**Background**

We sell radio-controlled toys for children of 8 and up. The range lacks a toy quadcopter with propeller guards that a beginner can fly in a living room or over a lawn, and that takes pictures. Buyers in this age group want it to look like the larger video aircraft that hobbyists race.

**Goals**

- Hover for 9 minutes on one charge.
- Fly loops: full thrust at least 1.3 times the loaded weight on a fresh charge.
- Carry 10 g besides its own camera.
- Record photos and video on a microSD card.
- Let the pilot tell nose from tail at dusk.
- Brush a wall with up to 3 N without a blade touching anything.
- Let a child change the battery without tools, and a parent change a propeller with a small screwdriver.

**Constraints**

- Volume: 100,000 a year.
- Works cost: about 12 euros, without handset and charger.
- Mass ready to fly, with camera and battery: 127 g.
- Size, ready to fly, to suit the carton: at most 355 mm long, 355 mm wide and 100 mm high.
- Landing on short grass: on level ground, everything except what it stands on stays at least 15 mm clear.
- Use: indoors, or outdoors in calm, dry weather.
- It works with our present 2.4 GHz handset and USB charging lead. The lead charges one 3.7 V lithium cell through a two-pin BT2.0 plug.
- Toy safety to EN 71-1. Fingers must be kept out of the pinch points of the drives.
- If a propeller is blocked or the radio signal is lost, the motors must stop by themselves.

# The design

**What 127 g and nine minutes ask**

I add up the aircraft before choosing a drive: shells, door and antenna 44.5 g, guards with their bars, gear covers and skids 31 g, motors 23 g, rotors 14 g, cell 17 g, boards, camera and small parts 20 g. That is 149.5 g, above the target, so I size the lift on this sum. Hover needs 1.47 N, or 0.37 N per rotor. With 10 g of payload the weight is 1.56 N, and loops then ask for 2.0 N.

**Large propellers, geared**

The carton would take four guarded propellers of about 154 mm. They would save a tenth of the ideal hover power, but lengthen arms and guards when mass is already over. I choose 137 mm on a 160 mm square, which leaves 23 mm between neighbouring discs.

Cost points to brushed coreless motors: one transistor drives each, where a brushless motor needs six. An 8.5 x 20 mm motor turning 52,000 rpm at 3.7 V gives 0.68 mN·m per ampere. Direct drive would need 4.2 / 0.68 = 6.2 A in hover, close to its 8 A stall current. A 65 mm propeller would suit the motor, but ideal power for the same lift rises as diameter falls, here about twofold, and flight time would halve.

One spur stage of 10 to 62 teeth solves this:

- At full throttle the rotor turns at 5,900 rpm and needs 6.6 mN·m. The motor gives 1.18 x 6.2 x 0.9 = 6.6 mN·m at 1.9 A and 36,600 rpm.
- That takes 2.6 V of back EMF plus 1.9 x 0.46 = 0.9 V. A fresh cell leaves about 3.5 V after the leads.
- Thrust is then 4 x 0.58 = 2.3 N.

**A spindle held by its own length**

Each rotor runs on a 1.96 mm stainless journal in two flanged bronze bushes. The gear's side force of about 0.6 N puts 1 N on the lower bush. That is 0.17 MPa at 0.6 m/s, so ball bearings would only add cost.

Gear and propeller adapter are pressed home on the shaft's ground ends. The shaft's length therefore sets the end float, 0.3 mm, without shims. In flight the gear hub pulls up against the lower flange.

**Two shells that are also the frame**

A central frame with separate arms and a canopy would need extra joints and doubled walls. Two ABS shells carry everything: the lower one holds bearing towers, motor sockets and cell bay, the upper one closes the arms into box sections. Walls are 0.9 mm; at 1.2 mm the shells would gain about a third.

The moulded shells will not shrink equally. Seven screw bosses in the body centre them on each other. At each pod, a slot steadies the bearing tower across the pod but leaves 0.25 mm of float each way along it.

Six ribs grip the motor's can in an 8.41 mm circle, and three ribs in the hood centre its top. The domed canopy carries an imitation mushroom antenna, about 12 mm clear of the rear propellers' discs. It gives the racing look and sets the overall height.

**Guards for a touch**

Full rings would have 2.5 times the rim, much of it facing the other rotors. I use a 142° arc on three spokes. Its inner edge is 7.5 mm outside the blade tips, and the spokes pass about 8 mm below them. A flat wall from the front or side meets a rim first.

Guards are PP, which bends and returns. I estimate that 6 N on the rim's middle closes the gap to the blade.

The arcs alone would leave openings of about 70 mm at nose and tail and 100 mm at the sides, enough for a corner or a hand. A flat PP bar of 4 x 1.5 mm crosses each opening at about the height of the blade tips, with one screw at each end in a lug on the guard's rim. I estimate that 3 N on the middle of a side bar bends it by 10 mm; the nearest blade is 40 mm away. Bars and screws weigh 3.5 g.

**Standing clear of grass**

Two PP skids stand 86 mm apart, in place of four separate legs. A 3 x 12 mm tenon at each strut's root takes the bending in a ribbed socket; one screw only keeps it in.

A small foot under each gear cover hangs 18 mm above level ground. It is a closed cone, hollow towards the gear. Three open legs would save 0.2 g a cover, but leave a 14 mm opening through which a small finger could touch the wheel's face. The cone widens towards the gear, so it leaves the mould without slides. If the aircraft rolls over a skid, this foot lands at about 29°, before the guard would at about 33°.

**A cell that drops into the hand**

The 650 mAh cell lies between foam pads and a hinged door under the belly. A thumb catch moulded into the bay's wall frees the door. The socket hangs on a flying lead and comes out with the cell, so a child pulls the plug in the open. The camera case, screwed on ahead of the bay, traps the door's hinge pins.

**Current, stopping and leads**

The cell gives about 4.31 A in hover and 8.25 A at most, through a 9 A plug. The slide switch carries only 0.25 A and turns on a transistor for the motors' current.

A blocked motor could draw several amperes through a 2 A plug. The controller reads its back EMF between pulses, holds it near 2 A, and stops all four after 0.3 s. It also stops them when the signal is lost. A gyro and accelerometer steady the flight.

Motor leads leave the top of the can, run down a duct into a fork, and follow slots in three cross ribs to the main board. They stay clear of the seam while the shell is closed. Each arm has a light board over a lens: red in front, green behind.

**Tools at 100,000 a year**

Pod parts run to 400,000 a year, so the plastic parts, gears included, are injection moulded. Vents and windows in the shells lean 3° where mould halves meet, which avoids slides. One lens tool serves both colours, and one tool moulds both lengths of bar. Wheel and adapter are acetal, the pinion is nylon, and the pair runs dry. Shafts are headed from wire and ground. Motors, bushes, cell, camera module, connectors and screws are bought.

**Closing and opening**

Bushes, gears, shafts, motors and adapters go into the lower shell first, then lights and main board. Belly up, the pads, cell, door and camera follow. Everything is tried before the top goes on. Seven body screws and eight through the gear covers close the shells; skids, guards, bars and propellers come last.

A propeller comes off with one screw. Reaching a motor means removing four propellers and fifteen more screws.

**Check against the brief**

- Hover, 9 minutes: missed in use. 0.65 / 4.31 h = 9.0 minutes would take the cell's whole charge, which leaves no reserve. Before release a cell of about 750 mAh, good for some 10 minutes, has to be found and the bay worked out round it; the model still has the 650 mAh cell.
- Thrust, 1.3 times loaded weight: met by calculation, 1.5 on a fresh cell with 10 g aboard. At 3.7 V it falls to about 1.24, so loops belong early in the flight.
- Payload, 10 g: the lift is met by the same calculation; there is no mount, so the load has to be tied or taped on.
- Camera and microSD: the bought 0.3 MP module has the card slot and a trigger wire; that it records both photos and video is to be tested.
- Nose from tail at dusk: to be tested; the two colours tell them apart if the lights are bright enough.
- Wall touch, 3 N: to be tested, on the rims and on the bars close to their ends, where the blades are nearest. The guards will not save a blade in a crash, and a flat hand can still slip over or under rims and bars.
- Battery without tools, propeller with a screwdriver: met. A propeller of the wrong hand still fits; moulded dots mark the hand.
- Mass, 127 g: missed, about 150 g. Even halving the 31 g of guards, bars, gear covers and skids would not save the 23 g, so the buyer must settle before release whether 150 g can stand, plus what a larger cell adds.
- Size: met, 320 x 320 x 85 mm.
- Ground clearance, 15 mm: met, 18 mm at the gear covers' feet.
- Charging lead: met by the BT2.0 plug on a 3.7 V cell.
- Handset: to be tested; the radio shares its 2.4 GHz band, but pairing is unproven.
- Dry, calm use: met; the vents and drives are unsealed.
- EN 71-1 and pinch points: met at the gears, the rest to be tested, above all the blades, which a flat hand can reach; if they can injure, the guards must be closed further before release. Mesh and wheel are covered, and the largest opening left in a gear cover is the 2.6 mm hole at the end of the motor's shaft.
- Automatic stop: to be tested.
- Works cost: not costed; parts and assembly have to be priced against the 12 euros before release. Brushed motors, plain bushes, moulded gears and shells without slides serve it.

design.py (build123d, millimetres) builds the pieces and their assembly, and ends with product, the parts list, where each made piece names the folder of its shop programs. Its other words: bodies: what moves as one, the first standing still; joins: how the copies of a body hold; joints: a tree, each at 0 in the pose drawn; after: joints that move first; holds_by: the pair that keeps a setting, or hand, or load; lifted: off the floor for this move; stops: copies that meet at the end of a range; couples: gears, screws, belts and cables; cables: drawn only; order: each copy with the way it comes from, and how far; show: about six seconds of the product at work; comes_out: pulls right out; limbs: a latch, tab or flap that bends as part of its piece; yearly: how many are made in a year; spec: the ratings, loads, sizes and flows of such a product; drives: what moves each axis; tools: tool points with their payload; balances: it walks, flies, swims or balances. Part 1 of 3:

FILE: design.py
"""Toy quadcopter: four geared rotors with guards, two skids, a belly camera and an imitation antenna.

The shells' seam is z = 0 of the shells and of what is screwed to their outside. The nose points to +y. A pod's pieces have the rotor axis as z, and x outward."""

import math
from collections import namedtuple
from functools import cache
from itertools import accumulate

from build123d import *


# Layout
SEAM = 45.5  # the shells' seam above the floor
ROTOR_PITCH = 160  # between neighbouring rotors
POD_ANGLE = 51.5  # of a pod's long axis, from x
BLADE_ANGLES = (295, 16, 125, 62)  # front right, front left, rear left, rear right
WALL = 0.9
DRAFT = 1.0
SHUT_OFF = 3  # lean of the edges along which one half of a mould shuts on the other
CORNER_R, ROOT_R = WALL / 2, 0.25  # corners between walls, and the roots of ribs and bosses
OVERRUN = 3  # outer bodies run this far past the seam, and are trimmed there
LAP_H, LAP_SKIN, LAP_PLAY = 0.6, 0.4, 0.11  # the seam is stepped: a tongue of the upper shell lies in a rebate of the lower
LAP_END = 96  # the step stops short of the gates on the pods' noses

# Tapping screws and their bosses
SCREW_D, SCREW_L, SCREW_HEAD_D, SCREW_HEAD_H = 1.7, 6, 3.2, 1.4
PILOT_D, CLEAR_D, BOSS_D, WELL_D = 1.35, 1.9, 3.6, 3.8
SMALL_SCREW_D, SMALL_SCREW_L, SMALL_HEAD_D, SMALL_HEAD_H = 1.4, 4, 2.7, 1.15  # for boards and propellers
SMALL_PILOT_D, SMALL_CLEAR_D, SMALL_BOSS_D = 1.1, 1.6, 3
LEAD_IN = 0.3
POD_FLOAT, POD_CLEAR_D = 0.25, 2.2  # no two shells shrink alike: at a pod they may lie this far apart along it, in slots and wide screw holes

# Canopy: y and z of its spine from nose to tail, and the slope to each side of the ridge
SPINE = [(55.4, -OVERRUN, 0), (55, 0, 0), (52, 7, 0.03), (45, 13.6, 0.07), (36, 17.8, 0.09), (22, 20.5, 0.1), (5, 21.3, 0.1), (-15, 19.3, 0.06),
         (-35, 13.9, 0), (-46, 10.4, 0), (-52.5, 5.6, 0), (-55, 0, 0), (-55.4, -OVERRUN, 0)]
CROWN_STATIONS = (0, 12, 24, 37)
CROWN_FALL = 0.00026  # share of the spine's height lost per square millimetre of x
END_SWEEP = 0.00015  # share of the spine's length lost likewise
FLANK = [(22.3, -50.9), (27.8, -41), (31.8, -28), (34.2, -12), (34.6, 1), (33.7, 16), (30.5, 32), (26.2, 43), (21.6, 51.2)]  # at the seam
FLANK_LEAN = 0.0108  # share of the width lost per millimetre of height
BLEND_R = 2.5  # between crown and flank, and round the arms' roots
BODY_HALF = (34.6, 55)
BELLY_Z = -6
BELLY = [(-0.1, OVERRUN), (0.1, -1.5), (5.5, BELLY_Z)]  # inset and z

# Arms: distance along the arm, half width towards the flank and towards the body's end, height of the ridge
ARM_ANGLE = 43.5
ARM_ROWS = [(27, 18, 11.2, 10.6), (33, 13, 11, 10.2), (42, 10, 10.4, 9.6), (60, 7.8, 8.6, 8.4), (78, 6.5, 7, 7), (88, 6.2, 6.4, 6.2), (96, 6.1, 6.1, 5.4)]
ARM_NECK, POD_NECK = 87, -26  # the same point, along the arm and along the pod
ARM_RIDGE, ARM_RIDGE_R, ARM_SKIRT = 0.6, 1.2, 1.0
ARM_FLOOR, ARM_BILGE = -3, 2.5
COMBS, COMB_TOP = [(51.1, 4.4), (68.6, 4.9), (84, 3.05)], 1.2  # cross ribs: distance along the arm, and place of the slot for the motor's leads

# Pods: half of the outline at the seam, and inset and z of dome and dish
POD_PLAN = [(21.6, 0), (20.2, 3.7), (13, 10), (6, 14.7), (-1.5, 16.4), (-8, 15.2), (-14, 12), (-21, 8.4), (-27, 5), (-29.5, 0)]
POD_CENTRE, POD_HALF = -2, (25, 16.4)
POD_DOME = [(-0.1, -OVERRUN), (0, 0), (0.4, 2.3), (1.5, 4.3), (3.4, 5.7), (6.2, 6.6)]
POD_DISH = [(-0.1, OVERRUN), (0.1, -1.2), (1.3, ARM_FLOOR + 0.1)]
TURRET = [(13.6, 3.6), (11.2, 6.4), (10.2, 9.5)]  # radius and z of its hollow flank
TURRET_Z = TURRET[-1][1]
TURRET_SLOT_W = 6.1  # a close fit across the pod, which steadies the bearing tower's top
HOOD_R, HOOD_Z, HOOD_BLEND = 5.4, 18.3, 0.8  # the cap over the motor
HOOD_RIBS, HOOD_RIB_PLAY = (0, 135, -135), 0.05  # they centre the can's top and keep it down
HAND_DOT_D, HAND_DOT_H, HAND_DOT_PITCH = 1.4, 0.2, 2.4
HOOD_WINDOW_W, HOOD_WINDOW_Z = 3.1, 14.6  # at its top
DUCT_W, DUCT_Z, DUCT_TOP_X, DUCT_FOOT_X = 5.6, HOOD_Z - 0.3, -23.2, -26.4
GILLS, GILL_W, GILL_SPAN, GILL_SLANT = (-4.6, -7, -9.4, -11.8), 1.0, (11.8, 14.8), 0.42
VENT_Z = 2.2
NOSE_VENT = [(12.2, 0), (11, 6.4), (16.4, 4.2), (17, 2.8), (15, 2.2), (14.9, 0)]
POD_SCREWS = [(17.8, 0), (-29, 0)]
CUP_D, CUP_TOP = 5.3, 1.6  # round the inboard boss: it pilots the boss across the pod and keeps the leads off its seat

# Drive
MODULE, PRESSURE_ANGLE, PINION_THINNING, GEAR_THINNING = 0.4, 20, 0.03, 0.07
PINION_TEETH, GEAR_TEETH, PINION_SHIFT, PINION_ADDENDUM = 10, 62, 0.5, 0.9
MOTOR_X = -14.6
MOTOR_D, MOTOR_L, MOTOR_SHAFT_D, MOTOR_SHAFT_L, MOTOR_NOSE_D = 8.5, 20, 1.0, 5, 3.0
DECK_Z = -6  # underside of the gear deck
MOTOR_Z = DECK_Z + WALL
MOTOR_TOP, BRUSH_CAP_SINK = MOTOR_Z + MOTOR_L, 0.4
DECK_R, DECK_TAIL_R = 13.35, 7.3
NEST_TOP, NEST_WALL, NEST_PLAY, NEST_DRAFT, NEST_RIBS, NEST_RIB_W = 4.4, 1.15, 0.1, 1.2, 6, 0.7
GUIDE_X, GUIDE_ANGLE = -21.3, -33  # a fork on the nest stands the leads under the duct, and turns them past the cup
PINION_HOLE_D, PINION_PRESS = 5.9, 0.02
PRESS = 0.04  # interference under a knurl, and of the bushes, whose flanges are trapped as well
RIB_CRUSH = 0.09  # interference of the ribs that grip a motor
SHAFT_D, SHAFT_Z, SHAFT_TOP, SHAFT_CHAMFER = 2.0, -7.9, 21.4, 0.2
JOURNAL_D, JOURNAL_TOP = 1.96, 14.2
SHAFT_TIP_D = 1.8  # passes through the bushes with its knurl
BUSH_BORE, BUSH_D, BUSH_L, BUSH_FLANGE_D, BUSH_FLANGE_T = 2, 4, 3, 5, 0.5
TOWER_D, TOWER_FOOT_D, TOWER_BORE_D, HUB_ROOM_D = 5.9, 7.6, 3.2, 5.6
GUSSET_Z = (2.5, -2.9)  # top of the gussets across the deck, at the tower and at the rim
DECK_HOLES, DECK_HOLE_R = [(0, 5.4), (52, 5.2), (-52, 5.2), (130, 4.6), (-130, 4.6)], 8.4  # angle and diameter
LOWER_SEAT, UPPER_SEAT = -1.5, 11.8
BUSH_SEAT_L = BUSH_L - BUSH_FLANGE_T + 0.2
END_FLOAT = 0.15  # at each bush; gear and adapter are pressed home on the ground ends of the shaft
GEAR_Z, GEAR_W, GEAR_WEB, GEAR_RIM_R, GEAR_HUB_D = -8.05, 1.6, 0.9, 10.8, 4.4
GEAR_HOLES, GEAR_HOLE_D, GEAR_HOLE_R = 5, 6.4, 7
GEAR_HUB_Z, GEAR_HUB_TOP = SHAFT_Z - 0.9, LOWER_SEAT - BUSH_FLANGE_T - END_FLOAT
PINION_Z, PINION_W = -8.6, 2.8

# Propeller: distance from the axis, y and z of leading and trailing edge, thickness
BLADE_ROWS = [(2.5, 3.3, 32.4, -3.0, 30, 1.5), (8, 3.7, 32.5, -6.4, 28, 1.25), (16.4, 3.9, 32.5, -14.4, 23.6, 1.05),
              (32, 3.9, 32.5, -12.9, 25.9, 0.95), (50, 3.8, 32.6, -10.8, 28.5, 0.9), (66.5, 3.6, 32.7, -8.9, 30.8, 0.85), (68, 2.6, 32.8, -8, 31.2, 0.8)]
BLADE_CORNER = 2  # the row at the trailing edge's corner
BLADE_CAMBER = 0.065
AEROFOIL = [(0.02, 0.4), (0.1, 0.8), (0.3, 1), (0.6, 0.96), (0.86, 0.82)]  # share of the chord behind the round nose, and of the thickness there
BLADE_EDGE = 0.3  # the trailing edge
BLADE_SHIFT = 0.15  # both blades stand this far away from the cross screw's head, and so balance it
BLADE_DOT = (9, 2, 33.1)  # x, y and top of a blade's first dot
HUB_Z, HUB_TOP, HUB_D = 15.2, 33.3, 5.8
HEAD_Z, HEAD_D, HEAD_BORE_D = 28.2, 8.6, 4.4
SPIGOT_D, SPIGOT_TIP_D, SPIGOT_TOP = 4.1, 3.75, 31.9
SPIGOT_FLAT, SPIGOT_FLAT_Z, SPIGOT_PLAY = 1.3, 27.4, 0.06
CROSS_SCREW_Z, CROSS_SCREW_SEAT = 30, 3.9
CROSS_SCREW_L, CROSS_HOLE_END = 7, -3.4  # through the adapter into the hub's far wall
ADAPTER_Z = UPPER_SEAT + BUSH_FLANGE_T + END_FLOAT

# Guard: radius and z of its middle line, and its thickness there
GUARD_T = 3.1
GUARD_HUB_Z = TURRET_Z + GUARD_T / 2
GUARD_LINE = [(0, GUARD_HUB_Z), (12, GUARD_HUB_Z), (60.7, 14.4), (84, 34.2)]
GUARD_TAPER = (GUARD_T, GUARD_T, 3.0, 2.9)
GUARD_KNEE_R, GUARD_EDGE_R = 14, 1.05
RIM_IN, RIM_OUT = 76, 80.2
RIM_WALL, RIM_HOLLOW = 0.8, (3, 64)  # the rim is a channel between these angles, open below
SPOKE_W, SPOKE_ANGLE = 3.4, 71
LUG_R, LUG_ANGLE, LUG_D, LUG_ROOT, LUG_TOP = 78, SPOKE_ANGLE - 4.5, 3.4, 29.1, 32  # on the rim's solid ends, for the bars
BAR_W, BAR_T, BAR_EDGE_R = 4, 1.5, 0.4  # the bars cross the openings between neighbouring guards
KEEL_W, KEEL_H, KEEL_SPAN = 1.4, 1.5, (10.6, 75)  # a rib under the middle spoke, from radius to radius
EJECTOR_PADS = [(41, SPOKE_ANGLE, 1.4, 11), (75.2, SPOKE_ANGLE - 1.1, 2, 24.3)]  # under the outer spokes: radius, angle, diameter and z
GUARD_HUB_R, GUARD_HOLE_D, GUARD_HUB_BACK = 10.8, 7.4, -6
GUARD_CORES, GUARD_CORE_D = [(7.4, 40), (6.8, 120)], 3.4  # radius and angle of the pockets under the hub
GUARD_PEGS, PEG_D = [(0.8, 6.2), (0.8, -6.2)], 2.0
GUARD_SCREW_X, GUARD_SCREW_Z = 6.4, 11.2

# Gear cover and its foot
COVER_WALL, COVER_PLAY, COVER_EAR_T, COVER_EAR_R = WALL, 0.1, 1.2, 2.2
EAR_Z, EAR_ROOTS = ARM_FLOOR + COVER_EAR_T, (15.7, -24.4)  # the ears lie flush in the pod's underside
GATE_ROOM = 0.7  # beyond the inboard ear, for what is left of its gate
COVER_Z, COVER_FLOOR = -10.2, 1.0
COVER = [(0, ARM_FLOOR), (0.1, -8.6), (1.9, COVER_Z)]  # inset and z
FOOT_X, FOOT_R, FOOT_WALL = -2.5, 8.8, WALL  # a closed cone, which keeps fingers off the gear
FOOT_TIP_Z, FOOT_TIP_R, FOOT_TIP_H = -27.3, 2.6, 1.6

# Skid: y and z of its back from the middle to one end
SKID_X, SKID_Y, SKID_W = 43, -2.5, 5.4
SKID_BACK = [(0, -39.3), (22, -40.3), (42, -42.6)]
SKID_TOE, SKID_HEEL, SKID_T = 46.5, 36, 2.5
STRUT_ROOT_X, STRUT_ROOT_T, STRUT_FOOT_T, STRUT_ROOT_W, STRUT_FOOT_W = 26, 2.8, 1.6, 14, 13
PAD_X, PAD_T = 20.8, 1.5
TENON_X, TENON_W, TENON_TOP, TENON_PLAY = (25.6, 28.6), 12, 0.5, 0.05  # the strut's root stands in a socket, which takes its bending
SKID_SCREW = (23, 0)  # only keeps the tenon in

# Antenna: z, y from and to, half width
PLINTH_ROWS = [(11, -38.6, -14, 7.2), (20.2, -36, -17, 5.2)]
PLINTH_AT, PLINTH_SLOPE = (-27, 18.4), 15  # y and z of its top's middle
STEM_ROWS = [(13, -38, -17, 2.3), (19, -37.4, -20.5, 2.15), (25, -36.5, -27, 2.1), (31.8, -36, -30, 2.1)]
STEM_RIBS, STEM_RIB_T = [(-34.4, 28.5), (-22.4, 22.6)], 1.3  # flare from the stem to the seat's edges: y and top
MUSHROOM_AT, MUSHROOM_TILT, MUSHROOM_R = (-33.5, 33.7), 10, 11.5  # y and z of the middle of the cap's rim; it leans to the tail
DISH_H, CAP_H, CAP_WALL, CAP_FULLNESS = 3.4, 5.3, 1.0, 0.55
CAP_LIP_H, CEMENT_PLAY = 1.5, 0.05  # cap and stem are solvent-cemented
STEM_PEGS, STEM_PEG_D, STEM_PEG_L = (-32.5, -22), 2.2, 4

# Belly
BODY_SCREWS, BODY_JOINT_Z = [(25, 15), (-25, 15), (25, -15), (-25, -15), (18.6, 39), (-18.6, 39), (0, -42.5)], 2.5
BAY_HALF, BAY_TAIL, BAY_FRONT, BAY_DRAFT = 13.2, -30, 25.6, 0.6  # a smooth, closed bay; ahead of the cell lies the pocket for its plug
DOOR_Z, DOOR_T, DOOR_SWING = -16.4, 1.2, 182  # fully open, the door lies on the camera
DOOR_VENTS, DOOR_VENT, DOOR_VENT_PITCH, DOOR_VENT_Y = 5, (16, 1.6), 4, -16
BAY_Z, BAY_SIDE_Z = DOOR_Z + 0.1, DOOR_Z - 0.8  # rims of the end walls and of the side walls
CELL_SIZE, CELL_Y, CELL_PLAY, CELL_OUT = (25, 43, 9), -7.8, 0.7, 10  # the cell lies on the door, and slides into the hand when that opens
CELL_FRONT = CELL_Y + CELL_SIZE[1] / 2
CELL_PAD, CELL_PAD_R, CELL_PAD_PITCH = (22, 7, 2), 1, 34.4  # soft polyurethane, squeezed by 30%; it leaves the cell room to swell
BELLY_RIB_Z, SOCKET_RIB_PITCH = -1.8, 9
BELLY_WINDOWS = [((-12, 12), (CELL_Y - 13, CELL_Y + 13)), ((-12, 12.5), (16, 24.8)), ((-12, 12), (29.6, 44))]  # over the cell, and for the leads of cell and camera
HINGE_Y, HINGE_Z, HINGE_PIN_D, HINGE_PLAY, FORK_TAB_T = 24, -17.5, 2.2, 0.1, 1.6
RIM_Z = HINGE_Z - HINGE_PIN_D / 2 - HINGE_PLAY
CATCH_Y, CATCH_W, CATCH_T, CATCH_SLIT = BAY_TAIL - 1.2, 13, 1.2, 1.3  # the catch is a finger of the bay's tail wall; y of its face towards the door, and width at its root
CATCH_Z, CATCH_END = DOOR_Z - DOOR_T - 0.05, -21  # its barb's square face, and the end of its thumb tab
CATCH_GAP, CATCH_BARB, CATCH_RAMP, CATCH_SWING = 0.2, 0.8, 25, 4.6
CAMERA_HALF, CAMERA_REAR, CAMERA_FRONT, CAMERA_Z, CAMERA_WALL = 15.1, 27.4, 46.8, -16.6, WALL
CAMERA_SCREWS, CAMERA_PEGS = [(17.6, 30.4), (-17.6, 30.4)], [(21.4, 30.4), (-21.4, 30.4)]
CAMERA_BOARD, CAMERA_BOARD_Z, LENS_Z, LENS_D = (26, 16.6, 1), -9.3, -12.2, 6
CAMERA_LEAD_AT, MODULE_SCREW = (-6, 32), (-9, 40)
CARD_Y, CARD_W, CARD_HOLDER = 38.5, 11, (8.8, 12.6, 1.8)  # microSD; the short holder leaves 4 of the card's 15 outside the case
CARD_Z = CAMERA_BOARD_Z - CARD_HOLDER[2]

# Boards and lights
BOARD, BOARD_Z, BOARD_CORNER_R = (42, 46, 0.8), 0.5, 2
BOARD_SCREWS = [(x * 18, y * 20) for x in (1, -1) for y in (1, -1)]
BOARD_HOLE_D = SMALL_CLEAR_D
LIGHT_BOARD, LIGHT_BOARD_AT, LIGHT_BOARD_Z = (33, 6.4, 0.8), 61.5, 1.4
LIGHT_SCREW_X, LIGHT_PEG_X, LIGHT_PEG_D, LIGHT_PADS = -10.4, -14.4, 1.4, [(-5.4, 1.2), (-5.4, -1.2)]
LIGHT_CORNER_R, LIGHT_PAD_D = 1, 0.7
LENS_AT, LENS_L, LENS_W, LENS_LEDGE, LENS_PROUD = 68.6, 18.4, 4.4, 0.9, 0.5
SWITCH_AT, SWITCH, SWITCH_LEVER, SWITCH_TRAVEL = (18, -12.5), (8.6, 4.4, 4.5), (2, 1.5, 7), 2
SWITCH_PINS, SWITCH_PIN_D, SWITCH_LEGS, SWITCH_LEG_D = (-2, 0, 2), 0.9, (-4.1, 4.1), 1.3
# Sockets: beyond is the body past the end pins, off the pin row from the middle, mated the height with the plug
Family = namedtuple("Family", "pitch beyond width height off pin hole tail mated")
PH = Family(2.0, 1.95, 4.5, 6, 0.55, 0.5, 0.75, 3.4, 8)  # JST PH, B2B-PH-K
BT = Family(2.0, 2.1, 3.8, 7, 0, 0, 0, 0, 12.4)  # BT2.0 battery plug and its socket for a lead; the bodies' sizes are estimates
PICO = Family(1.25, 1.5, 3.2, 4.2, -0.45, 0.32, 0.5, 2.3, 5.7)  # Molex PicoBlade, 53047
SOCKET_WALL, SOCKET_FLOOR = 0.5, 1.2
MOTOR_SOCKET_AT, LIGHT_SOCKET_AT = (11, 19), (3.6, 19.8)
CELL_SOCKET_AT, CAMERA_SOCKET_AT = (6.6, 19.6, DOOR_Z + BT.width / 2 + 0.1), (17.8, 10)
SUPPLY_X, RELIEF_X, SUPPLY_YS = 2.8, -7.2, (12.8, 15.4)  # the flying lead is woven through two holes, which take its pull, before it is soldered; plus, minus
SUPPLY_HOLE_D, RELIEF_HOLE_D = 1.1, 1.8
AERIAL_AT, AERIAL_HOLE_D, AERIAL_ANGLE = (-18.6, -11), 0.6, 96
AERIAL_L, AERIAL_RISE, AERIAL_D, AERIAL_CORE_D = 31, 5, 0.8, 0.4  # a quarter wave at 2.4 GHz
MOTOR_WIRE, CELL_WIRE = 0.8, 1.6  # 26 AWG in FEP, 22 AWG in silicone
LIGHT_WIRE, CAMERA_WIRE = 0.6, 1.2
WIRE_SLOT = 2 * MOTOR_WIRE - 0.1  # pinches a motor's two leads side by side
WIRE_BEND = 3.05  # radius, in diameters

QUADRANTS = [(1, 1), (-1, 1), (-1, -1), (1, -1)]  # front right, front left, rear left, rear right
HANDS = (1, -1, 1, -1)  # 1 turns anticlockwise
UP = (Align.CENTER, Align.CENTER, Align.MIN)
DOWN = (Align.CENTER, Align.CENTER, Align.MAX)


def polar(r, angle):
    return r * math.cos(math.radians(angle)), r * math.sin(math.radians(angle))


def lean(height, angle=DRAFT):
    """What a drafted face gains over that height."""
    return abs(height) * math.tan(math.radians(angle))


def in_quadrants(x, y, angle):
    """The four places that mirror x, y and a heading about both middle planes."""
    c, s = polar(1, angle)
    return [Location((sx * x, sy * y, 0), (0, 0, math.degrees(math.atan2(sy * s, sx * c)))) for sx, sy in QUADRANTS]


PODS = in_quadrants(ROTOR_PITCH / 2, ROTOR_PITCH / 2, POD_ANGLE)
ARM_ORIGIN = (PODS[0] * Pos(POD_NECK, 0)).position - Vector(*polar(ARM_NECK, ARM_ANGLE))
ARMS = in_quadrants(ARM_ORIGIN.X, ARM_ORIGIN.Y, ARM_ANGLE)


def inset(points, by):
    """A chain of points moved to its left, with mitred corners."""
    ways = [(Vector(b) - Vector(a)).normalized() for a, b in zip(points, points[1:])]
    normals = [Vector(-way.Y, way.X) for way in ways]
    pairs = zip([normals[0], *normals], [*normals, normals[-1]])
    return [tuple(Vector(p) + (a + b) * (by / (1 + a.dot(b))))[:2] for p, (a, b) in zip(points, pairs)]


def run_along(points):
    """The length of a chain up to each of its points: sections that share it loft to a calm surface."""
    return [0, *accumulate(math.dist(a, b) for a, b in zip(points, points[1:]))]


def turned(profile, at=(0, 0)):
    """The solid of revolution of a closed (radius, z) profile, about an upright axis."""
    with BuildPart() as solid:
        with BuildSketch(Plane.XZ):
            Polygon(*profile, align=None)
        revolve(axis=Axis.Z)
    return solid.part.moved(Pos(*at))


def post(d, root, tip, at=(0, 0), draft=DRAFT, chamfered=0.0):
    """A drafted round post from z = root to z = tip, where it is d across."""
    back = math.copysign(chamfered, root - tip)
    end = [(d / 2, tip + back), (d / 2 - chamfered, tip)] if chamfered else [(d / 2, tip)]
    return turned([(0, root), (d / 2 + lean(tip - root, draft), root), *end, (0, tip)], at)


def bore(d, mouth, end, at=(0, 0), lead=LEAD_IN, draft=0.0):
    """The room of a cored hole with a lead-in at its mouth, d across at half its depth."""
    more = lean(end - mouth, draft) / 2
    return turned([(0, mouth), (d / 2 + more + lead, mouth), (d / 2 + more, mouth + math.copysign(lead, end - mouth)), (d / 2 - more, end), (0, end)], at)


def pilot(mouth, end, at, d=PILOT_D):
    """The hole in which a tapping screw cuts its thread."""
    return bore(d, mouth, end, at, draft=0.7)


def block(x, y, root, tip, draft=DRAFT, corner=0.0):
    """A drafted block from z = root to z = tip, where it spans x and y (each from, to)."""
    more = lean(tip - root, draft)
    size = abs(x[1] - x[0]) + 2 * more, abs(y[1] - y[0]) + 2 * more
    with BuildPart() as solid:
        with BuildSketch(Plane((sum(x) / 2, sum(y) / 2, root), x_dir=(1, 0, 0), z_dir=(0, 0, tip - root))):
            RectangleRounded(*size, corner + more) if corner else Rectangle(*size)
        extrude(amount=abs(tip - root), taper=draft)
    return solid.part


def slotted(rows, at=(0, 0)):
    """A solid through rows of width and z, longer than wide by the pod's float to each side."""
    with BuildPart() as solid:
        for width, z in rows:
            with BuildSketch(Plane.XY.offset(z)):
                with Locations(at):
                    SlotCenterToCenter(2 * POD_FLOAT, width)
        loft(ruled=True)
    return solid.part


def about(middle, size):
    return middle - size / 2, middle + size / 2


def inside_corners(solid):
    """The edges at which two faces meet in a hollow of 30 degrees or more."""
    sides = {}
    for face in solid.faces():
        for edge in face.edges():
            sides.setdefault(edge, []).append(face.normal_at(edge @ 0.5))
    return ShapeList(edge for edge, normals in sides.items() if normals[0].cross(normals[-1]).dot(edge % 0.5) < -0.5)


def teardrop(r, tail_r, rows):
    """A solid round the gear (radius r) and the pinion (tail_r), through rows of inset and z."""
    slant = math.degrees(math.acos((r - tail_r) / MOTOR_X))
    with BuildPart() as solid:
        for less, z in rows:
            (ax, ay), (bx, by) = polar(r - less, slant), polar(tail_r - less, slant)
            with BuildSketch(Plane.XY.offset(z)):
                with BuildLine():
                    ThreePointArc((ax, -ay), (r - less, 0), (ax, ay))
                    Line((ax, ay), (MOTOR_X + bx, by))
                    ThreePointArc((MOTOR_X + bx, by), (MOTOR_X - tail_r + less, 0), (MOTOR_X + bx, -by))
                    Line((MOTOR_X + bx, -by), (ax, -ay))
                make_face()
        loft(ruled=True)
    return solid.part


# Outer bodies. With a wall, each gives the room inside it.


@cache
def canopy(wall):
    with BuildPart() as flanks:
        side = [(FLANK[0][0] - 5, FLANK[0][1] - 8), *FLANK, (FLANK[-1][0] - 5.5, FLANK[-1][1] + 8)]
        for z in (-OVERRUN - 1, SPINE[6][1] + 2):
            right = inset([(x * (1 - FLANK_LEAN * z), y) for x, y in side], 1.07 * wall)
            left = [(-x, y) for x, y in right]
            with BuildSketch(Plane.XY.offset(z)):
                with BuildLine():
                    Spline(*right)
                    Line(right[-1], left[-1])
                    Spline(*left[::-1])
                    Line(left[0], right[0])
                make_face()
        loft()
    with BuildPart() as crown:
        for x in CROWN_STATIONS:
            line = [(y * (1 - END_SWEEP * x * x), z * (1 - CROWN_FALL * x * x * (z > 0)) - ridge * x) for y, z, ridge in SPINE]
            line = inset(line, wall * (1 + x / 250))
            with BuildSketch(Plane.YZ.offset(x)):
                with BuildLine():
                    add(Edge.make_spline([Vector(p) for p in line], parameters=run_along([row[:2] for row in SPINE])))
                    Line(line[-1], line[0])
                make_face()
        loft()
        mirror(about=Plane.YZ)
        add(flanks.part, mode=Mode.INTERSECT)
        fillet([e for e in crown.edges() if abs((e @ 0.5).X) > CROWN_STATIONS[2] and (e @ 0.5).Z > 0], BLEND_R - wall)
    return crown.part


def plinth_plane(wall=0.0):
    return Plane((0, *PLINTH_AT), x_dir=(1, 0, 0), z_dir=(0, *polar(1, 90 + PLINTH_SLOPE))).offset(-wall)


def plinth(wall):
    """The antenna's seat on the canopy."""
    with BuildPart() as solid:
        for z, y0, y1, half in [PLINTH_ROWS[0], (PLINTH_ROWS[1][0] + 3, *PLINTH_ROWS[1][1:])]:
            with BuildSketch(Plane.XY.offset(z)):
                with Locations((0, (y0 + y1) / 2)):
                    RectangleRounded(2 * (half - wall), y1 - y0 - 2 * wall, 2 - wall)
        loft()
        split(bisect_by=plinth_plane(wall), keep=Keep.BOTTOM)
        if wall:
            fillet(solid.faces().sort_by(Axis.Z)[-1].edges(), CORNER_R)
    return solid.part


def belly(wall):
    with BuildPart() as solid:
        for less, z in belly_rows(BELLY, wall):
            kx, ky = (1 - less / half for half in BODY_HALF)
            right = [(x * kx, y * ky) for x, y in FLANK]
            left = [(-x, y) for x, y in right]
            with BuildSketch(Plane.XY.offset(z)) as outline:
                with BuildLine():
                    Spline(*right)
                    ThreePointArc(right[-1], (0, BODY_HALF[1] * ky), left[-1])
                    Spline(*left[::-1])
                    ThreePointArc(left[0], (0, -BODY_HALF[1] * ky), right[0])
                make_face()
                fillet(outline.vertices(), BLEND_R - wall)
        loft(ruled=True)
        if wall:
            fillet(solid.faces().sort_by(Axis.Z)[0].edges(), WALL)
    return solid.part


def belly_rows(rows, wall):
    """Rows of inset and z of a flat-bottomed dish, a wall further in."""
    return inset([*rows, (rows[-1][0] + 5, rows[-1][1])], wall)[:-1]


def arm(wall, upper):
    """The front right arm: a roof above the seam, a shallow trough below it."""
    with BuildPart() as solid:
        for along, flank, end, ridge in ARM_ROWS:
            if upper:
                half = lambda w: [(w + 0.15, -OVERRUN), (w - 0.05, ARM_SKIRT), (ARM_RIDGE, ridge)]
                line = half(end) + [(-y, z) for y, z in half(flank)[::-1]]
            else:
                half = lambda w: [(w + 0.15, OVERRUN), (w - 0.05, -ARM_SKIRT), (w - ARM_BILGE, ARM_FLOOR)]
                line = [(-y, z) for y, z in half(flank)] + half(end)[::-1]
            with BuildSketch(Plane.YZ.offset(along)):
                Polygon(*inset(line, wall), align=None)
        loft()
        if upper and not wall:
            fillet(solid.edges().sort_by(SortBy.LENGTH)[-6:].sort_by(Axis.Z)[-2:], ARM_RIDGE_R)
        if wall and not upper:
            fillet(solid.edges().sort_by(SortBy.LENGTH)[-6:].sort_by(Axis.Z)[:2], WALL)
    return solid.part.moved(ARMS[0])


def pod_body(rows, wall, ruled):
    """The pod's outline, drawn in and raised row by row."""
    way = math.copysign(1, rows[-1][1])
    line = inset([(-less, way * z) for less, z in [*rows, (rows[-1][0] + 5, rows[-1][1])]], wall)[:-1]
    with BuildPart() as solid:
        for (less, _), (moved, z) in zip(rows, line):
            kx, ky = (1 - less / half for half in POD_HALF)
            half = [(POD_CENTRE + (x - POD_CENTRE) * kx, y * ky) for x, y in POD_PLAN]
            half = inset([(half[1][0], -half[1][1]), *half, (half[-2][0], -half[-2][1])], -moved - less)[1:-1]
            with BuildSketch(Plane.XY.offset(way * z)):
                with BuildLine():
                    for side in (1, -1):
                        add(Edge.make_spline([Vector(x, side * y) for x, y in half], [Vector(0, side * ky), Vector(0, -side * ky)], parameters=run_along(POD_PLAN), scale=False))
                make_face()
        loft(ruled=ruled)
    return solid.part


def pod_top(wall):
    """Dome, turret for the guard, hood over the motor and duct for its leads."""
    with BuildPart() as solid:
        add(pod_body(POD_DOME, wall, ruled=False))
        with BuildSketch(Plane.XZ):
            with BuildLine():
                flank = inset([*TURRET, (0, TURRET_Z)], wall)[:-1]
                ThreePointArc(*flank)
                Polyline(flank[-1], (0, flank[-1][1]), (0, flank[0][1]), flank[0])
            make_face()
        revolve(axis=Axis.Z)
        if wall:
            fillet(solid.edges().sort_by(Axis.Z)[-1], CORNER_R)
        else:
            fillet(solid.edges(Select.NEW), ROOT_R)
        add(post(2 * (HOOD_R - 0.92 * wall), 3.2, HOOD_Z - wall, (MOTOR_X, 0), 1.5, 0 if wall else 0.4))
        if wall:
            fillet(solid.edges().sort_by(Axis.Z)[-1], CORNER_R)
        blend_r, dome_z = HOOD_R + 0.2 - wall, POD_DOME[-1][1] - 0.4 * wall  # inside, the blend leads the can in
        add(turned([(0, dome_z - 0.7), (blend_r + HOOD_BLEND + 0.7, dome_z - 0.7), (blend_r, dome_z + HOOD_BLEND), (0, dome_z + HOOD_BLEND)], (MOTOR_X, 0)))
        if wall:
            add(post(2 * (blend_r + HOOD_BLEND + 0.7), 3.2, dome_z - 0.7, (MOTOR_X, 0)))
        with BuildPart(mode=Mode.PRIVATE) as duct:
            for z, x, more in ((3.4, DUCT_FOOT_X, 0.8), (DUCT_Z - wall, DUCT_TOP_X, 0)):
                with BuildSketch(Plane.XY.offset(z)):
                    with Locations((x + 1.05 * wall, 0)):
                        Rectangle(MOTOR_X - x - 2, DUCT_W + more - 2 * wall, align=(Align.MIN, Align.CENTER))
            loft()
            if wall:
                fillet(duct.edges().filter_by_position(Axis.Z, 4, DUCT_Z).filter_by_position(Axis.X, DUCT_FOOT_X, MOTOR_X - 3), CORNER_R)
        add(duct.part)
    return solid.part


@cache
def lower_limb(wall):
    """Arm and dish, with a step for each ear of the gear cover and the sunken deck on which it centres."""
    (nose, _), (tail, _) = POD_SCREWS
    reach = COVER_EAR_R + ROOT_R + wall
    with BuildPart() as deck:
        add(teardrop(DECK_R, DECK_TAIL_R, [(wall - 0.08, 1), (wall + 0.06, DECK_Z + wall)]))
        fillet(deck.faces().sort_by(Axis.Z)[0].edges(), CORNER_R + WALL - wall)
    with BuildPart() as dish:
        add(pod_body(POD_DISH, wall, ruled=True))
        if wall:
            fillet(dish.faces().sort_by(Axis.Z)[0].edges(), CORNER_R)
        else:
            add(deck.part)
            fillet(dish.edges(Select.NEW), ROOT_R)
    with BuildPart() as steps:
        add(block((tail - reach - GATE_ROOM, nose + 3 * reach), about(0, 2 * reach), ARM_FLOOR - 1, EAR_Z + wall, 2, reach - 0.2))
        if wall:
            add(block(about(0, ROTOR_PITCH), about(0, 4 * reach), ARM_FLOOR - 1, ARM_FLOOR + wall - 0.03, 0))  # the floor, from which the steps rise with a round foot
            fillet(steps.edges(Select.NEW), WALL)
        else:
            add(deck.part, mode=Mode.SUBTRACT)
            fillet(steps.edges().group_by(Axis.Z)[-1], ROOT_R)
    with BuildPart() as solid:
        add([arm(wall, upper=False), dish.part.moved(PODS[0])])
        add(steps.part.moved(PODS[0]), mode=Mode.SUBTRACT)
        if wall:
            add(deck.part.moved(PODS[0]))
    return solid.part


def four(limb):
    """The front right limb and its three mirror images."""
    left = limb.mirror(Plane.YZ)
    return [limb, left, left.mirror(Plane.XZ), limb.mirror(Plane.XZ)]


@cache
def upper_body(wall):
    with BuildPart() as solid:
        add([canopy(wall), plinth(wall)])
        if not wall:
            split(bisect_by=Plane.YZ)
            fillet(inside_corners(solid.part), CORNER_R)
            mirror(about=Plane.YZ)
        add(four(arm(wall, upper=True)))
        if not wall:
            fillet(solid.edges(Select.NEW), BLEND_R)
        add(four(pod_top(wall).moved(PODS[0])))
    return solid.part


@cache
def lower_body(wall):
    with BuildPart() as solid:
        add(belly(wall))
        add(four(lower_limb(wall)))
        if not wall:
            fillet([e for e in solid.edges(Select.NEW) if (e @ 0.5).Z > 0 or (e @ 0.5).Z < ARM_FLOOR + 0.1], BLEND_R)
    return solid.part


def on_pods(*solids):
    return [solid.moved(pod) for pod in PODS for solid in solids]


def on_arms(*solids):
    return [solid.moved(place) for place in ARMS for solid in solids]


def hood_windows():
    """The core's steel that opens both sides of a motor's hood."""
    return [block(about(MOTOR_X, HOOD_WINDOW_W), (side * 3, side * (HOOD_R + HOOD_BLEND + 0.2)), 0, HOOD_WINDOW_Z, SHUT_OFF) for side in (1, -1)]


def pod_vents():
    """The cavity's steel that opens the gills in a pod's flanks and the vent in its nose."""
    top = POD_DOME[-1][1] + 0.2
    width = GILL_W + lean(top - VENT_Z, SHUT_OFF)
    with BuildPart() as vents:
        with BuildSketch(Plane((0, 0, top), x_dir=(1, 0, 0), z_dir=(0, 0, -1))):
            for x in GILLS:
                shift = GILL_SLANT * min(x - GILLS[0] + 0.4, 0)
                with Locations(*[(x, side * (sum(GILL_SPAN) / 2 + shift)) for side in (1, -1)]):
                    SlotCenterToCenter(GILL_SPAN[1] - GILL_SPAN[0], width, rotation=90)
            Polygon(*NOSE_VENT, *[(x, -y) for x, y in NOSE_VENT[-2:0:-1]], align=None)
        extrude(amount=top - VENT_Z, taper=SHUT_OFF)
    return vents.part


def hood_ribs():
    """Each leads the can's top in, centres it and reaches over its rim."""
    r, stop, wall = MOTOR_D / 2 + HOOD_RIB_PLAY, MOTOR_TOP + 2 * HOOD_RIB_PLAY, HOOD_R - WALL / 2
    with BuildPart() as ribs:
        with BuildSketch(*[Plane.XZ.rotated((0, 0, angle)) for angle in HOOD_RIBS]):
            Polygon((r - 1.1, HOOD_Z - WALL / 2), (r - 1, stop), (r, stop), (r + 0.03, stop - 2.5), (wall, stop - 4.5), (wall, HOOD_Z - WALL / 2), align=None)
        extrude(amount=WALL / 2, both=True)
    return ribs.part.moved(Pos(MOTOR_X, 0))


def hand_dots(hand, x, y, root, top):
    return [post(HAND_DOT_D, root, top, (x + k * HAND_DOT_PITCH, y), 3) for k in range(2 if hand > 0 else 1)]


@cache
def seam_plan(wall, end):
    """The airframe's outline in the seam, that far inside its skin, between y = -end and end."""
    with BuildPart() as limb:
        add([arm(wall, upper=True), pod_body(POD_DOME, wall, ruled=False).moved(PODS[0])])
    with BuildPart() as solid:
        add(canopy(wall))
        add(four(limb.part))
        Box(2 * ROTOR_PITCH, 2 * end, OVERRUN, align=UP, mode=Mode.INTERSECT)
    return solid.faces().filter_by(Plane.XY).sort_by(Axis.Z)[0]


def peg_top(y):
    return PLINTH_AT[1] + (y - PLINTH_AT[0]) * math.tan(math.radians(PLINTH_SLOPE))


@cache
def make_upper_shell():
    pod_floor = EAR_Z + WALL
    pod_bosses = lambda root: Compound([post(BOSS_D, root, pod_floor).moved(PODS[0] * Pos(*at) * Rot(0, 0, 90)) for at in POD_SCREWS])
    with BuildPart() as bosses:
        add([post(BOSS_D, SPINE[6][1], BODY_JOINT_Z, at) for at in BODY_SCREWS])
        add([post(STEM_PEG_D + 2, peg_top(y) + 1, peg_top(y) - STEM_PEG_L, (0, y)) for y in STEM_PEGS])
        add(on_pods(post(BOSS_D - 0.2, TURRET_Z, GUARD_SCREW_Z - SCREW_L - 0.5, (GUARD_SCREW_X, 0))))
    with BuildPart() as limb_room:
        add([arm(WALL, upper=True), pod_top(WALL).moved(PODS[0])])
        add(pod_bosses(8), mode=Mode.SUBTRACT)
        fillet(limb_room.edges(Select.NEW), ROOT_R)
        add(hood_ribs().moved(PODS[0]), mode=Mode.SUBTRACT)
    with BuildPart() as room:
        add([canopy(WALL), plinth(WALL), *four(limb_room.part)])
        add(bosses.part, mode=Mode.SUBTRACT)
        fillet(room.edges(Select.NEW), ROOT_R)
    with BuildPart() as shell:
        add(upper_body(0))
        add(room.part, mode=Mode.SUBTRACT)
        split(bisect_by=Plane.XY)
        rim = shell.faces().filter_by(Plane.XY).filter_by_position(Axis.Z, -0.01, 0.01).sort_by(SortBy.AREA)[-1]
        extrude((rim & seam_plan(LAP_SKIN + LAP_PLAY, LAP_END - 0.2)).faces(), LAP_H, dir=(0, 0, -1))
        add(four(pod_bosses(0)))  # they reach past the seam, down to the pods' floors
        add([dot.moved(pod) for pod, hand in zip(PODS, HANDS) for dot in hand_dots(hand, MOTOR_X - HAND_DOT_PITCH / 2 * (hand > 0), 0, HOOD_Z - 0.2, HOOD_Z + HAND_DOT_H)])
        add(on_pods(*[post(PEG_D, TURRET_Z - 0.2, TURRET_Z + GUARD_T - 0.3, at, chamfered=LEAD_IN) for at in GUARD_PEGS]))
        fillet(shell.edges(Select.NEW), ROOT_R)
        holes = on_pods(
            pod_vents(), *hood_windows(),
            block(about(DUCT_TOP_X + 1.7, 1.2), about(0, 3), DUCT_Z + 1, DUCT_Z - 2),
            slotted([(TURRET_SLOT_W + 2 * (LEAD_IN + 0.1), TURRET_Z - WALL - 0.1), (TURRET_SLOT_W, TURRET_Z - WALL + LEAD_IN), (TURRET_SLOT_W, TURRET_Z + 1)]),
            pilot(TURRET_Z, 4, (GUARD_SCREW_X, 0)),
            *[pilot(pod_floor, ARM_FLOOR + SCREW_L + 1, at) for at in POD_SCREWS])
        holes += [pilot(BODY_JOINT_Z, BODY_JOINT_Z + SCREW_L + 0.8, at) for at in BODY_SCREWS]
        holes += [bore(STEM_PEG_D + 2 * CEMENT_PLAY, peg_top(y) + 0.5, peg_top(y) - STEM_PEG_L - 1, (0, y)) for y in STEM_PEGS]
        add(holes, mode=Mode.SUBTRACT)
    return shell.part


def gear_hub_room():
    return post(HUB_ROOM_D, DECK_Z - 1, LOWER_SEAT)


def drive_mount():
    """Bearing tower with its gussets, motor socket, and the rib between them, as they stand on the deck."""
    foot, rim = MOTOR_Z - 0.2, DECK_R - WALL / 2
    with BuildPart() as gussets:
        add(block(about(0, WALL), about(0, 2 * DECK_R), foot, GUSSET_Z[0] + 0.1, 0.6))
        add(turned([(0, foot), (rim, foot), (rim, GUSSET_Z[1]), (TOWER_D / 2, GUSSET_Z[0]), (0, GUSSET_Z[0])]), mode=Mode.INTERSECT)
    with BuildPart() as mount:
        add(turned([(0, foot), (TOWER_FOOT_D / 2 + 0.08, foot), (TOWER_FOOT_D / 2, LOWER_SEAT + 0.4), (TOWER_D / 2 + 0.15, LOWER_SEAT + 2), (TOWER_D / 2, UPPER_SEAT - LEAD_IN),
                    (TOWER_D / 2 - LEAD_IN, UPPER_SEAT), (0, UPPER_SEAT)]))
        fillet(mount.edges().filter_by_position(Axis.Z, LOWER_SEAT, GUSSET_Z[0]).filter_by(GeomType.CIRCLE), 2 * WALL)
        add(post(MOTOR_D + 2 * NEST_WALL, foot, NEST_TOP, (MOTOR_X, 0)))
        add([gussets.part, block((MOTOR_X + 4, -2), about(0, WALL), foot, NEST_TOP - 1, 0.6)])
        fillet(inside_corners(mount.part), CORNER_R)
    return mount.part


def lead_guide():
    """The fork beside the nest. It stands partly on the deck and partly on the pod's floor."""
    with BuildPart() as fork:
        add(block((-1.6, 1.8), about(0, WIRE_SLOT + 2 * WALL), MOTOR_Z - 0.2, NEST_TOP - 0.4))
        add(block((-3, 0.9), about(0, WIRE_SLOT), NEST_TOP, EAR_Z + WALL, corner=ROOT_R), mode=Mode.SUBTRACT)
    with BuildPart() as room:
        add(teardrop(DECK_R, DECK_TAIL_R, [(WALL / 2, 0), (WALL / 2, DECK_Z)]))
        add(post(2 * CUP_D, EAR_Z + WALL / 2, NEST_TOP, (GUIDE_X, 0)))
    with BuildPart() as guide:
        add(fork.part.moved(Location((GUIDE_X, 0, 0), (0, 0, GUIDE_ANGLE))))
        add(room.part, mode=Mode.INTERSECT)
    return guide.part


def motor_nest():
    """The motor's room: a drafted bore, in which straight ribs grip the can."""
    with BuildPart() as nest:
        add(post(MOTOR_D + 2 * NEST_PLAY, NEST_TOP, MOTOR_Z, draft=NEST_DRAFT))
        with PolarLocations(0, NEST_RIBS):
            add(block((0, MOTOR_D), about(0, NEST_RIB_W), MOTOR_Z, NEST_TOP, 0.6), mode=Mode.SUBTRACT)
        add(bore(MOTOR_D - RIB_CRUSH, NEST_TOP, MOTOR_Z))
    return nest.part.moved(Pos(MOTOR_X, 0))


def drive_rooms():
    with BuildPart() as rooms:
        add(gear_hub_room())
        add(bore(BUSH_D - PRESS, LOWER_SEAT, LOWER_SEAT + BUSH_SEAT_L))
        add(bore(BUSH_D - PRESS, UPPER_SEAT, UPPER_SEAT - BUSH_SEAT_L))
        add(post(TOWER_BORE_D, LOWER_SEAT, UPPER_SEAT - BUSH_SEAT_L))
        add(motor_nest())
        add(post(PINION_HOLE_D, MOTOR_Z, DECK_Z - 1, (MOTOR_X, 0)))
        with BuildSketch(Plane.XY.offset(DECK_Z - 1)):
            for angle, d in DECK_HOLES:
                with Locations(polar(DECK_HOLE_R, angle)):
                    Circle(d / 2)
        extrude(amount=2.2)
    return rooms.part


def arm_combs(rows):
    """Cross ribs of the front right arm. They reach past the seam into the roof, and their slots hold the motor's leads down, clear of seam and bosses."""
    floor, slot_z = ARM_FLOOR + WALL - 0.2, EAR_Z + WALL
    with BuildPart() as room:
        add(lower_limb(WALL / 2))
        split(bisect_by=Plane.XY.offset(-LAP_H - 0.1), keep=Keep.BOTTOM)
        add(split(arm(WALL + 0.15, upper=True), Plane.XY.offset(-LAP_H - 0.3), mode=Mode.PRIVATE))
    with BuildPart() as combs:
        add([block(about(along, WALL), about(0, 2 * ARM_ROWS[1][1]), floor, COMB_TOP, 0.6).moved(ARMS[0]) for along, _ in rows])
        add(room.part, mode=Mode.INTERSECT)
        add(block(about(LENS_AT, 3), about(0, LENS_W + 2 * LENS_LEDGE + 0.4), COMB_TOP + 1, floor - 1).moved(ARMS[0]), mode=Mode.SUBTRACT)
        add([block(about(along, 3), about(y, WIRE_SLOT), COMB_TOP + 1, slot_z, 0.6).moved(ARMS[0]) for along, y in rows], mode=Mode.SUBTRACT)
    return combs.part


def catch_taper():
    """The flanks of the catch, and of the steel in front of it."""
    return block(about(0, CATCH_W - 2 * lean(CATCH_END - BELLY_Z, SHUT_OFF)), (CATCH_Y - 3, CATCH_Y + CATCH_GAP + CATCH_BARB), BELLY_Z + 2, CATCH_END, SHUT_OFF)


def catch_window():
    """The core's steel that reaches through the belly to the barb's square face."""
    with BuildPart() as steel:
        add(block(about(0, 2 * CATCH_W), (CATCH_Y, CATCH_Y + 4), BELLY_Z + 2, CATCH_Z, BAY_DRAFT))
        add(catch_taper(), mode=Mode.INTERSECT)
    return steel.part


def catch():
    """A finger with a square barb under the door's edge. The door's edge or a thumb pushes it back by the ramp."""
    nose, land = CATCH_Y + CATCH_GAP + CATCH_BARB, CATCH_Z - 0.4
    back, root = CATCH_Y - CATCH_T - lean(CATCH_END - BELLY_Z, BAY_DRAFT), BELLY_Z + 0.2
    with BuildPart() as finger:
        with BuildSketch(Plane.YZ) as side:
            Polygon((nose, root), (back - 1, root), (back - 1, BELLY_Z), (back, BELLY_Z), (CATCH_Y - CATCH_T, CATCH_END),
                    (nose - lean(CATCH_END - land, CATCH_RAMP), CATCH_END), (nose, land), align=None)
            fillet(side.vertices().sort_by_distance((back, BELLY_Z, 0))[0], CORNER_R)
        extrude(amount=CATCH_W, both=True)
        add(catch_taper(), mode=Mode.INTERSECT)
    return finger.part


def bay():
    """Walls round the cell and its plug, with a stop for the cell, a gap for the door's catch and the forks for its pins."""
    wall = lambda x, y, z: block(x, y, BELLY_Z + 0.2, z, BAY_DRAFT)
    cut = lambda x, y, z: block(x, y, RIM_Z - 1, z, BAY_DRAFT)
    more = lean(RIM_Z - BELLY_Z, BAY_DRAFT)
    with BuildPart() as walls:
        add(block(about(0, 2 * (BAY_HALF + WALL)), (BAY_TAIL - WALL, BAY_FRONT + WALL), BELLY_Z + 0.2, RIM_Z, BAY_DRAFT, WALL))
        add(cut(about(0, 2 * (BAY_HALF - more)), (BAY_TAIL + more, BAY_FRONT - more), BELLY_Z), mode=Mode.SUBTRACT)
        add(cut(about(0, CATCH_W + 2 * CATCH_SLIT), about(BAY_TAIL, 4), BELLY_Z), mode=Mode.SUBTRACT)
        add(wall((-3, BAY_HALF + WALL / 2), (CELL_FRONT + CELL_PLAY, CELL_FRONT + CELL_PLAY + WALL), BAY_Z + 3))
        add(block(about(0, 2 * (BAY_HALF + 2)), (BAY_TAIL - 2, BAY_FRONT + 2), BELLY_Z, BELLY_Z + 0.3, 0))
        fillet(inside_corners(walls.part), CORNER_R)
        add([cut(about(0, 2 * BAY_HALF), about(y, 4), BAY_Z) for y in (BAY_TAIL, BAY_FRONT)], mode=Mode.SUBTRACT)
        with BuildSketch(Plane.YZ):
            with Locations((HINGE_Y, HINGE_Z - 2)):
                SlotCenterToCenter(4, HINGE_PIN_D + 2 * HINGE_PLAY, rotation=90)
            Polygon((BAY_TAIL - 2, BAY_SIDE_Z), (BAY_TAIL - 2, RIM_Z), (HINGE_Y - 3, RIM_Z), (HINGE_Y - 4.5, BAY_SIDE_Z), align=None)
        extrude(amount=BAY_HALF + 2, both=True, mode=Mode.SUBTRACT)
        add(catch())
    return walls.part


def tenon(play):
    """The root of the right skid's strut; with play, its socket."""
    return block((TENON_X[0] - play, TENON_X[1] + play), about(0, TENON_W + 2 * play), BELLY_Z - 2 * play, TENON_TOP + 4 * play, BAY_DRAFT, 0.5 + play)


def skid_sockets(play):
    with BuildPart() as sockets:
        add(tenon(play).moved(Pos(0, SKID_Y)))
        fillet(sockets.faces().sort_by(Axis.Z)[-1].edges(), CORNER_R)
        mirror(about=Plane.YZ)
    return sockets.solids()


def belly_rib(start, end):
    (x0, y0), (x1, y1) = start, end
    return block((0, math.dist(start, end)), about(0, WALL), BELLY_Z, BELLY_RIB_Z, BAY_DRAFT).moved(Location((x0, y0, 0), (0, 0, math.degrees(math.atan2(y1 - y0, x1 - x0)))))

def belly_fittings():
    """Screw wells, bosses and the skids' sockets, and ribs that tie them to each other and to the bay."""
    middle, reach = sum(TENON_X) / 2, TENON_W / 2 + TENON_PLAY + WALL / 2
    runs = [((middle, SKID_Y - reach), BODY_SCREWS[2]), ((middle, SKID_Y + reach), BODY_SCREWS[0]), (BODY_SCREWS[0], BOARD_SCREWS[0]), (BOARD_SCREWS[0], CAMERA_SCREWS[0])]
    runs += [((middle, y), (BAY_HALF, y)) for y in (SKID_Y, SKID_Y + SOCKET_RIB_PITCH / 2)]
    posts = [(WELL_D + 2 * WALL, BODY_JOINT_Z, BODY_SCREWS), (SMALL_BOSS_D, BOARD_Z, BOARD_SCREWS), (BOSS_D, BELLY_Z + 5, CAMERA_SCREWS)]
    with BuildPart() as fittings:
        add([belly_rib(*run) for run in runs])
        add(block((TENON_X[0] - WALL - 0.1, TENON_X[1] + WALL + 0.1), about(SKID_Y, 2 * reach + WALL + 0.1), BELLY_Z, TENON_TOP + 4 * TENON_PLAY + WALL, BAY_DRAFT, 1.2))
        add(post(BOSS_D, BELLY_Z, BELLY_Z + 5, (SKID_SCREW[0], SKID_Y)))
        mirror(about=Plane.YZ)
        add([post(d, BELLY_Z, top, at) for d, top, places in posts for at in places])
        fillet(inside_corners(fittings.part), CORNER_R)
        add(belly(WALL / 2), mode=Mode.INTERSECT)
    return fittings.part


def socket_gussets():
    """They tie each skid's socket to the flank."""
    with BuildPart() as gussets:
        add([belly_rib((TENON_X[1] + WALL / 2, y), (BODY_HALF[0], y)) for y in about(SKID_Y, SOCKET_RIB_PITCH)])
        mirror(about=Plane.YZ)
        add(belly(WALL / 2), mode=Mode.INTERSECT)
    return gussets.part


def rebate():
    """The step in the lower shell's rim."""
    with BuildPart() as step:
        extrude(seam_plan(LAP_SKIN, LAP_END), LAP_H + 0.1, dir=(0, 0, -1))
    return step.part


@cache
def make_lower_shell():
    arm_floor, pod_floor = ARM_FLOOR + WALL - 0.2, EAR_Z + WALL
    skid_screws = [(side * SKID_SCREW[0], SKID_Y) for side in (1, -1)]
    light_screw, light_peg = (LIGHT_BOARD_AT + LIGHT_SCREW_X, 0), (LIGHT_BOARD_AT + LIGHT_PEG_X, 0)
    with BuildPart() as arm_fittings:
        add([arm_combs(COMBS[:-1]), post(SMALL_BOSS_D, arm_floor, LIGHT_BOARD_Z, light_screw).moved(ARMS[0])])
        fillet(inside_corners(arm_fittings.part).filter_by(lambda edge: (edge @ 0.5).Z > arm_floor + 0.5 and abs((edge % 0.5).Z) > 0.9), CORNER_R)
        add(post(LIGHT_PEG_D, arm_floor, LIGHT_BOARD_Z + 1.2, light_peg, chamfered=0.2).moved(ARMS[0]))
    cup = slotted([(CUP_D + 0.1, pod_floor - 0.2), (CUP_D, CUP_TOP)], POD_SCREWS[1])
    cup_room = slotted([(BOSS_D + 0.15, pod_floor), (BOSS_D + 0.25, CUP_TOP - LEAD_IN), (BOSS_D + 0.25 + 2 * LEAD_IN, CUP_TOP)], POD_SCREWS[1])
    shutter = block(about(CAMERA_HALF, WALL), about(CARD_Y, CARD_W + 0.2), BELLY_Z + 0.2, CAMERA_BOARD_Z)  # shuts the camera case above the card
    with BuildPart() as shell:
        add(lower_body(0))
        add(lower_body(WALL), mode=Mode.SUBTRACT)
        split(bisect_by=Plane.XY, keep=Keep.BOTTOM)
        add(rebate(), mode=Mode.SUBTRACT)
        add([belly_fittings(), shutter, *on_pods(drive_mount()), *four(arm_fittings.part)])
        fillet(shell.edges(Select.NEW), ROOT_R)
        add([bay(), socket_gussets(), *four(arm_combs(COMBS[-1:])), *four(lead_guide().moved(PODS[0])), *on_pods(cup),
             *[post(WELL_D + 2 * WALL - 0.2, BODY_JOINT_Z, BODY_JOINT_Z + 1, at) for at in BODY_SCREWS]])
        holes = on_pods(drive_rooms(), *[post(POD_CLEAR_D, 0, ARM_FLOOR, at, 0) for at in POD_SCREWS], cup_room)
        holes += on_arms(block(about(LENS_AT, LENS_L - 2 * LENS_LEDGE + 0.2), about(0, LENS_W + 0.2), ARM_FLOOR + 2, ARM_FLOOR - 1, 0, 1.5),
                         pilot(LIGHT_BOARD_Z, LIGHT_BOARD_Z + LIGHT_BOARD[2] - SMALL_SCREW_L - 0.5, light_screw, SMALL_PILOT_D))
        holes += [pilot(BOARD_Z, BELLY_Z + WALL, at, SMALL_PILOT_D) for at in BOARD_SCREWS]
        holes += [pilot(BELLY_Z, BELLY_Z + 6, at) for at in skid_screws + CAMERA_SCREWS]
        holes += [post(PEG_D + 0.1, BELLY_Z - 1, BELLY_Z + 2, at, 0) for at in CAMERA_PEGS]
        holes += [block(x, y, BELLY_Z + 2, BELLY_Z - 0.1, 0, 2) for x, y in BELLY_WINDOWS]
        holes += [catch_window(), *skid_sockets(TENON_PLAY),
                  block(about(SWITCH_AT[0], SWITCH_LEVER[1] + 1), about(SWITCH_AT[1], SWITCH_LEVER[0] + SWITCH_TRAVEL + 1), BELLY_Z + 2, BELLY_Z - 1, 0, 0.5)]
        add(holes, mode=Mode.SUBTRACT)
        add([turned([(0, BELLY_Z), (WELL_D / 2 + lean(BODY_JOINT_Z - WALL - BELLY_Z), BELLY_Z), (WELL_D / 2, BODY_JOINT_Z - WALL), (CLEAR_D / 2, BODY_JOINT_Z - WALL), (CLEAR_D / 2, BODY_JOINT_Z),
                     (BOSS_D / 2 + 0.08, BODY_JOINT_Z), (BOSS_D / 2 + 0.25, BODY_JOINT_Z + 1), (0, BODY_JOINT_Z + 1)], at) for at in BODY_SCREWS], mode=Mode.SUBTRACT)
    return shell.part


def cover_body(wall):
    rows = belly_rows(COVER, wall)
    more = COVER_PLAY + COVER_WALL
    return teardrop(DECK_R + more, DECK_TAIL_R + more, [(rows[0][0], ARM_FLOOR), *rows[1:]])


def foot_room():
    """The hollow of the foot's cone, open to the gear."""
    radius = lambda z: FOOT_TIP_R - FOOT_WALL + (FOOT_R - FOOT_TIP_R) * (z - FOOT_TIP_Z) / (COVER_Z - FOOT_TIP_Z)
    low, high = FOOT_TIP_Z + FOOT_TIP_H, COVER_Z + COVER_FLOOR + 0.2
    return turned([(0, low), (radius(low), low), (radius(high), high), (0, high)], (FOOT_X, 0))


@cache
def make_gear_cover():
    with BuildPart() as foot:
        add(turned([(0, FOOT_TIP_Z), (FOOT_TIP_R, FOOT_TIP_Z), (FOOT_R, COVER_Z), (0, COVER_Z)]))
        fillet(foot.edges().sort_by(Axis.Z)[0], 2.4)
    with BuildPart() as room:
        add(cover_body(COVER_WALL))
        split(bisect_by=Plane.XY.offset(COVER_Z + COVER_FLOOR))
        fillet(room.edges().filter_by_position(Axis.Z, COVER_Z, DECK_Z).filter_by(Plane.XY), CORNER_R)
        add(teardrop(DECK_R + COVER_PLAY, DECK_TAIL_R + COVER_PLAY, [(-0.05, ARM_FLOOR), (-0.15, EAR_Z)]))
    with BuildPart() as cover:
        add(cover_body(0))
        with BuildSketch(Plane.XY.offset(ARM_FLOOR)):
            with Locations(((POD_SCREWS[0][0] + POD_SCREWS[1][0]) / 2, 0)):
                SlotCenterToCenter(POD_SCREWS[0][0] - POD_SCREWS[1][0], 2 * COVER_EAR_R)
            with Locations(*POD_SCREWS):
                Circle(POD_CLEAR_D / 2, mode=Mode.SUBTRACT)
        extrude(amount=COVER_EAR_T)
        add(block(EAR_ROOTS, about(0, 2 * COVER_EAR_R - 0.2), ARM_FLOOR, ARM_FLOOR - COVER_EAR_T, 2))
        fillet(inside_corners(cover.part).filter_by(lambda edge: abs((edge @ 0.5).Y) < 1), ROOT_R)
        add(foot.part.moved(Pos(FOOT_X, 0)))
        fillet(inside_corners(cover.part).filter_by_position(Axis.Z, FOOT_TIP_Z, COVER_Z + 0.1), CORNER_R)
        add([room.part, foot_room(), post(2.6, COVER_Z + 2, COVER_Z - 1, (MOTOR_X, 0), 0)], mode=Mode.SUBTRACT)
    return cover.part


def toothed(teeth, shift, addendum, thinning):
    """The outline of an involute spur gear with a tooth on +x."""
    pitch = MODULE * teeth / 2
    base = pitch * math.cos(math.radians(PRESSURE_ANGLE))
    tip, root = pitch + MODULE * (addendum + shift), pitch - MODULE * (1.25 - shift)
    involute = lambda r: math.tan(a := math.acos(base / r)) - a
    thick = MODULE * (math.pi / 2 + 2 * shift * math.tan(math.radians(PRESSURE_ANGLE))) - thinning
    half = lambda r: math.degrees(thick / (2 * pitch) + involute(pitch) - involute(max(r, base)))
    radii = [root, (root + tip) / 2, tip] if root > base else [root, *(base + (tip - base) * k / 4 for k in range(5))]
    flank = ThreePointArc if root > base else Spline
    with BuildSketch() as outline:
        with BuildLine():
            for k in range(teeth):
                angle = 360 * k / teeth
                for side in (1, -1):
                    flank(*[polar(r, angle + side * half(r)) for r in radii])
                ThreePointArc(polar(tip, angle - half(tip)), polar(tip, angle), polar(tip, angle + half(tip)))
                Line(polar(root, angle + half(root)), polar(root, angle + 360 / teeth - half(root)))
        make_face()
    return outline.sketch
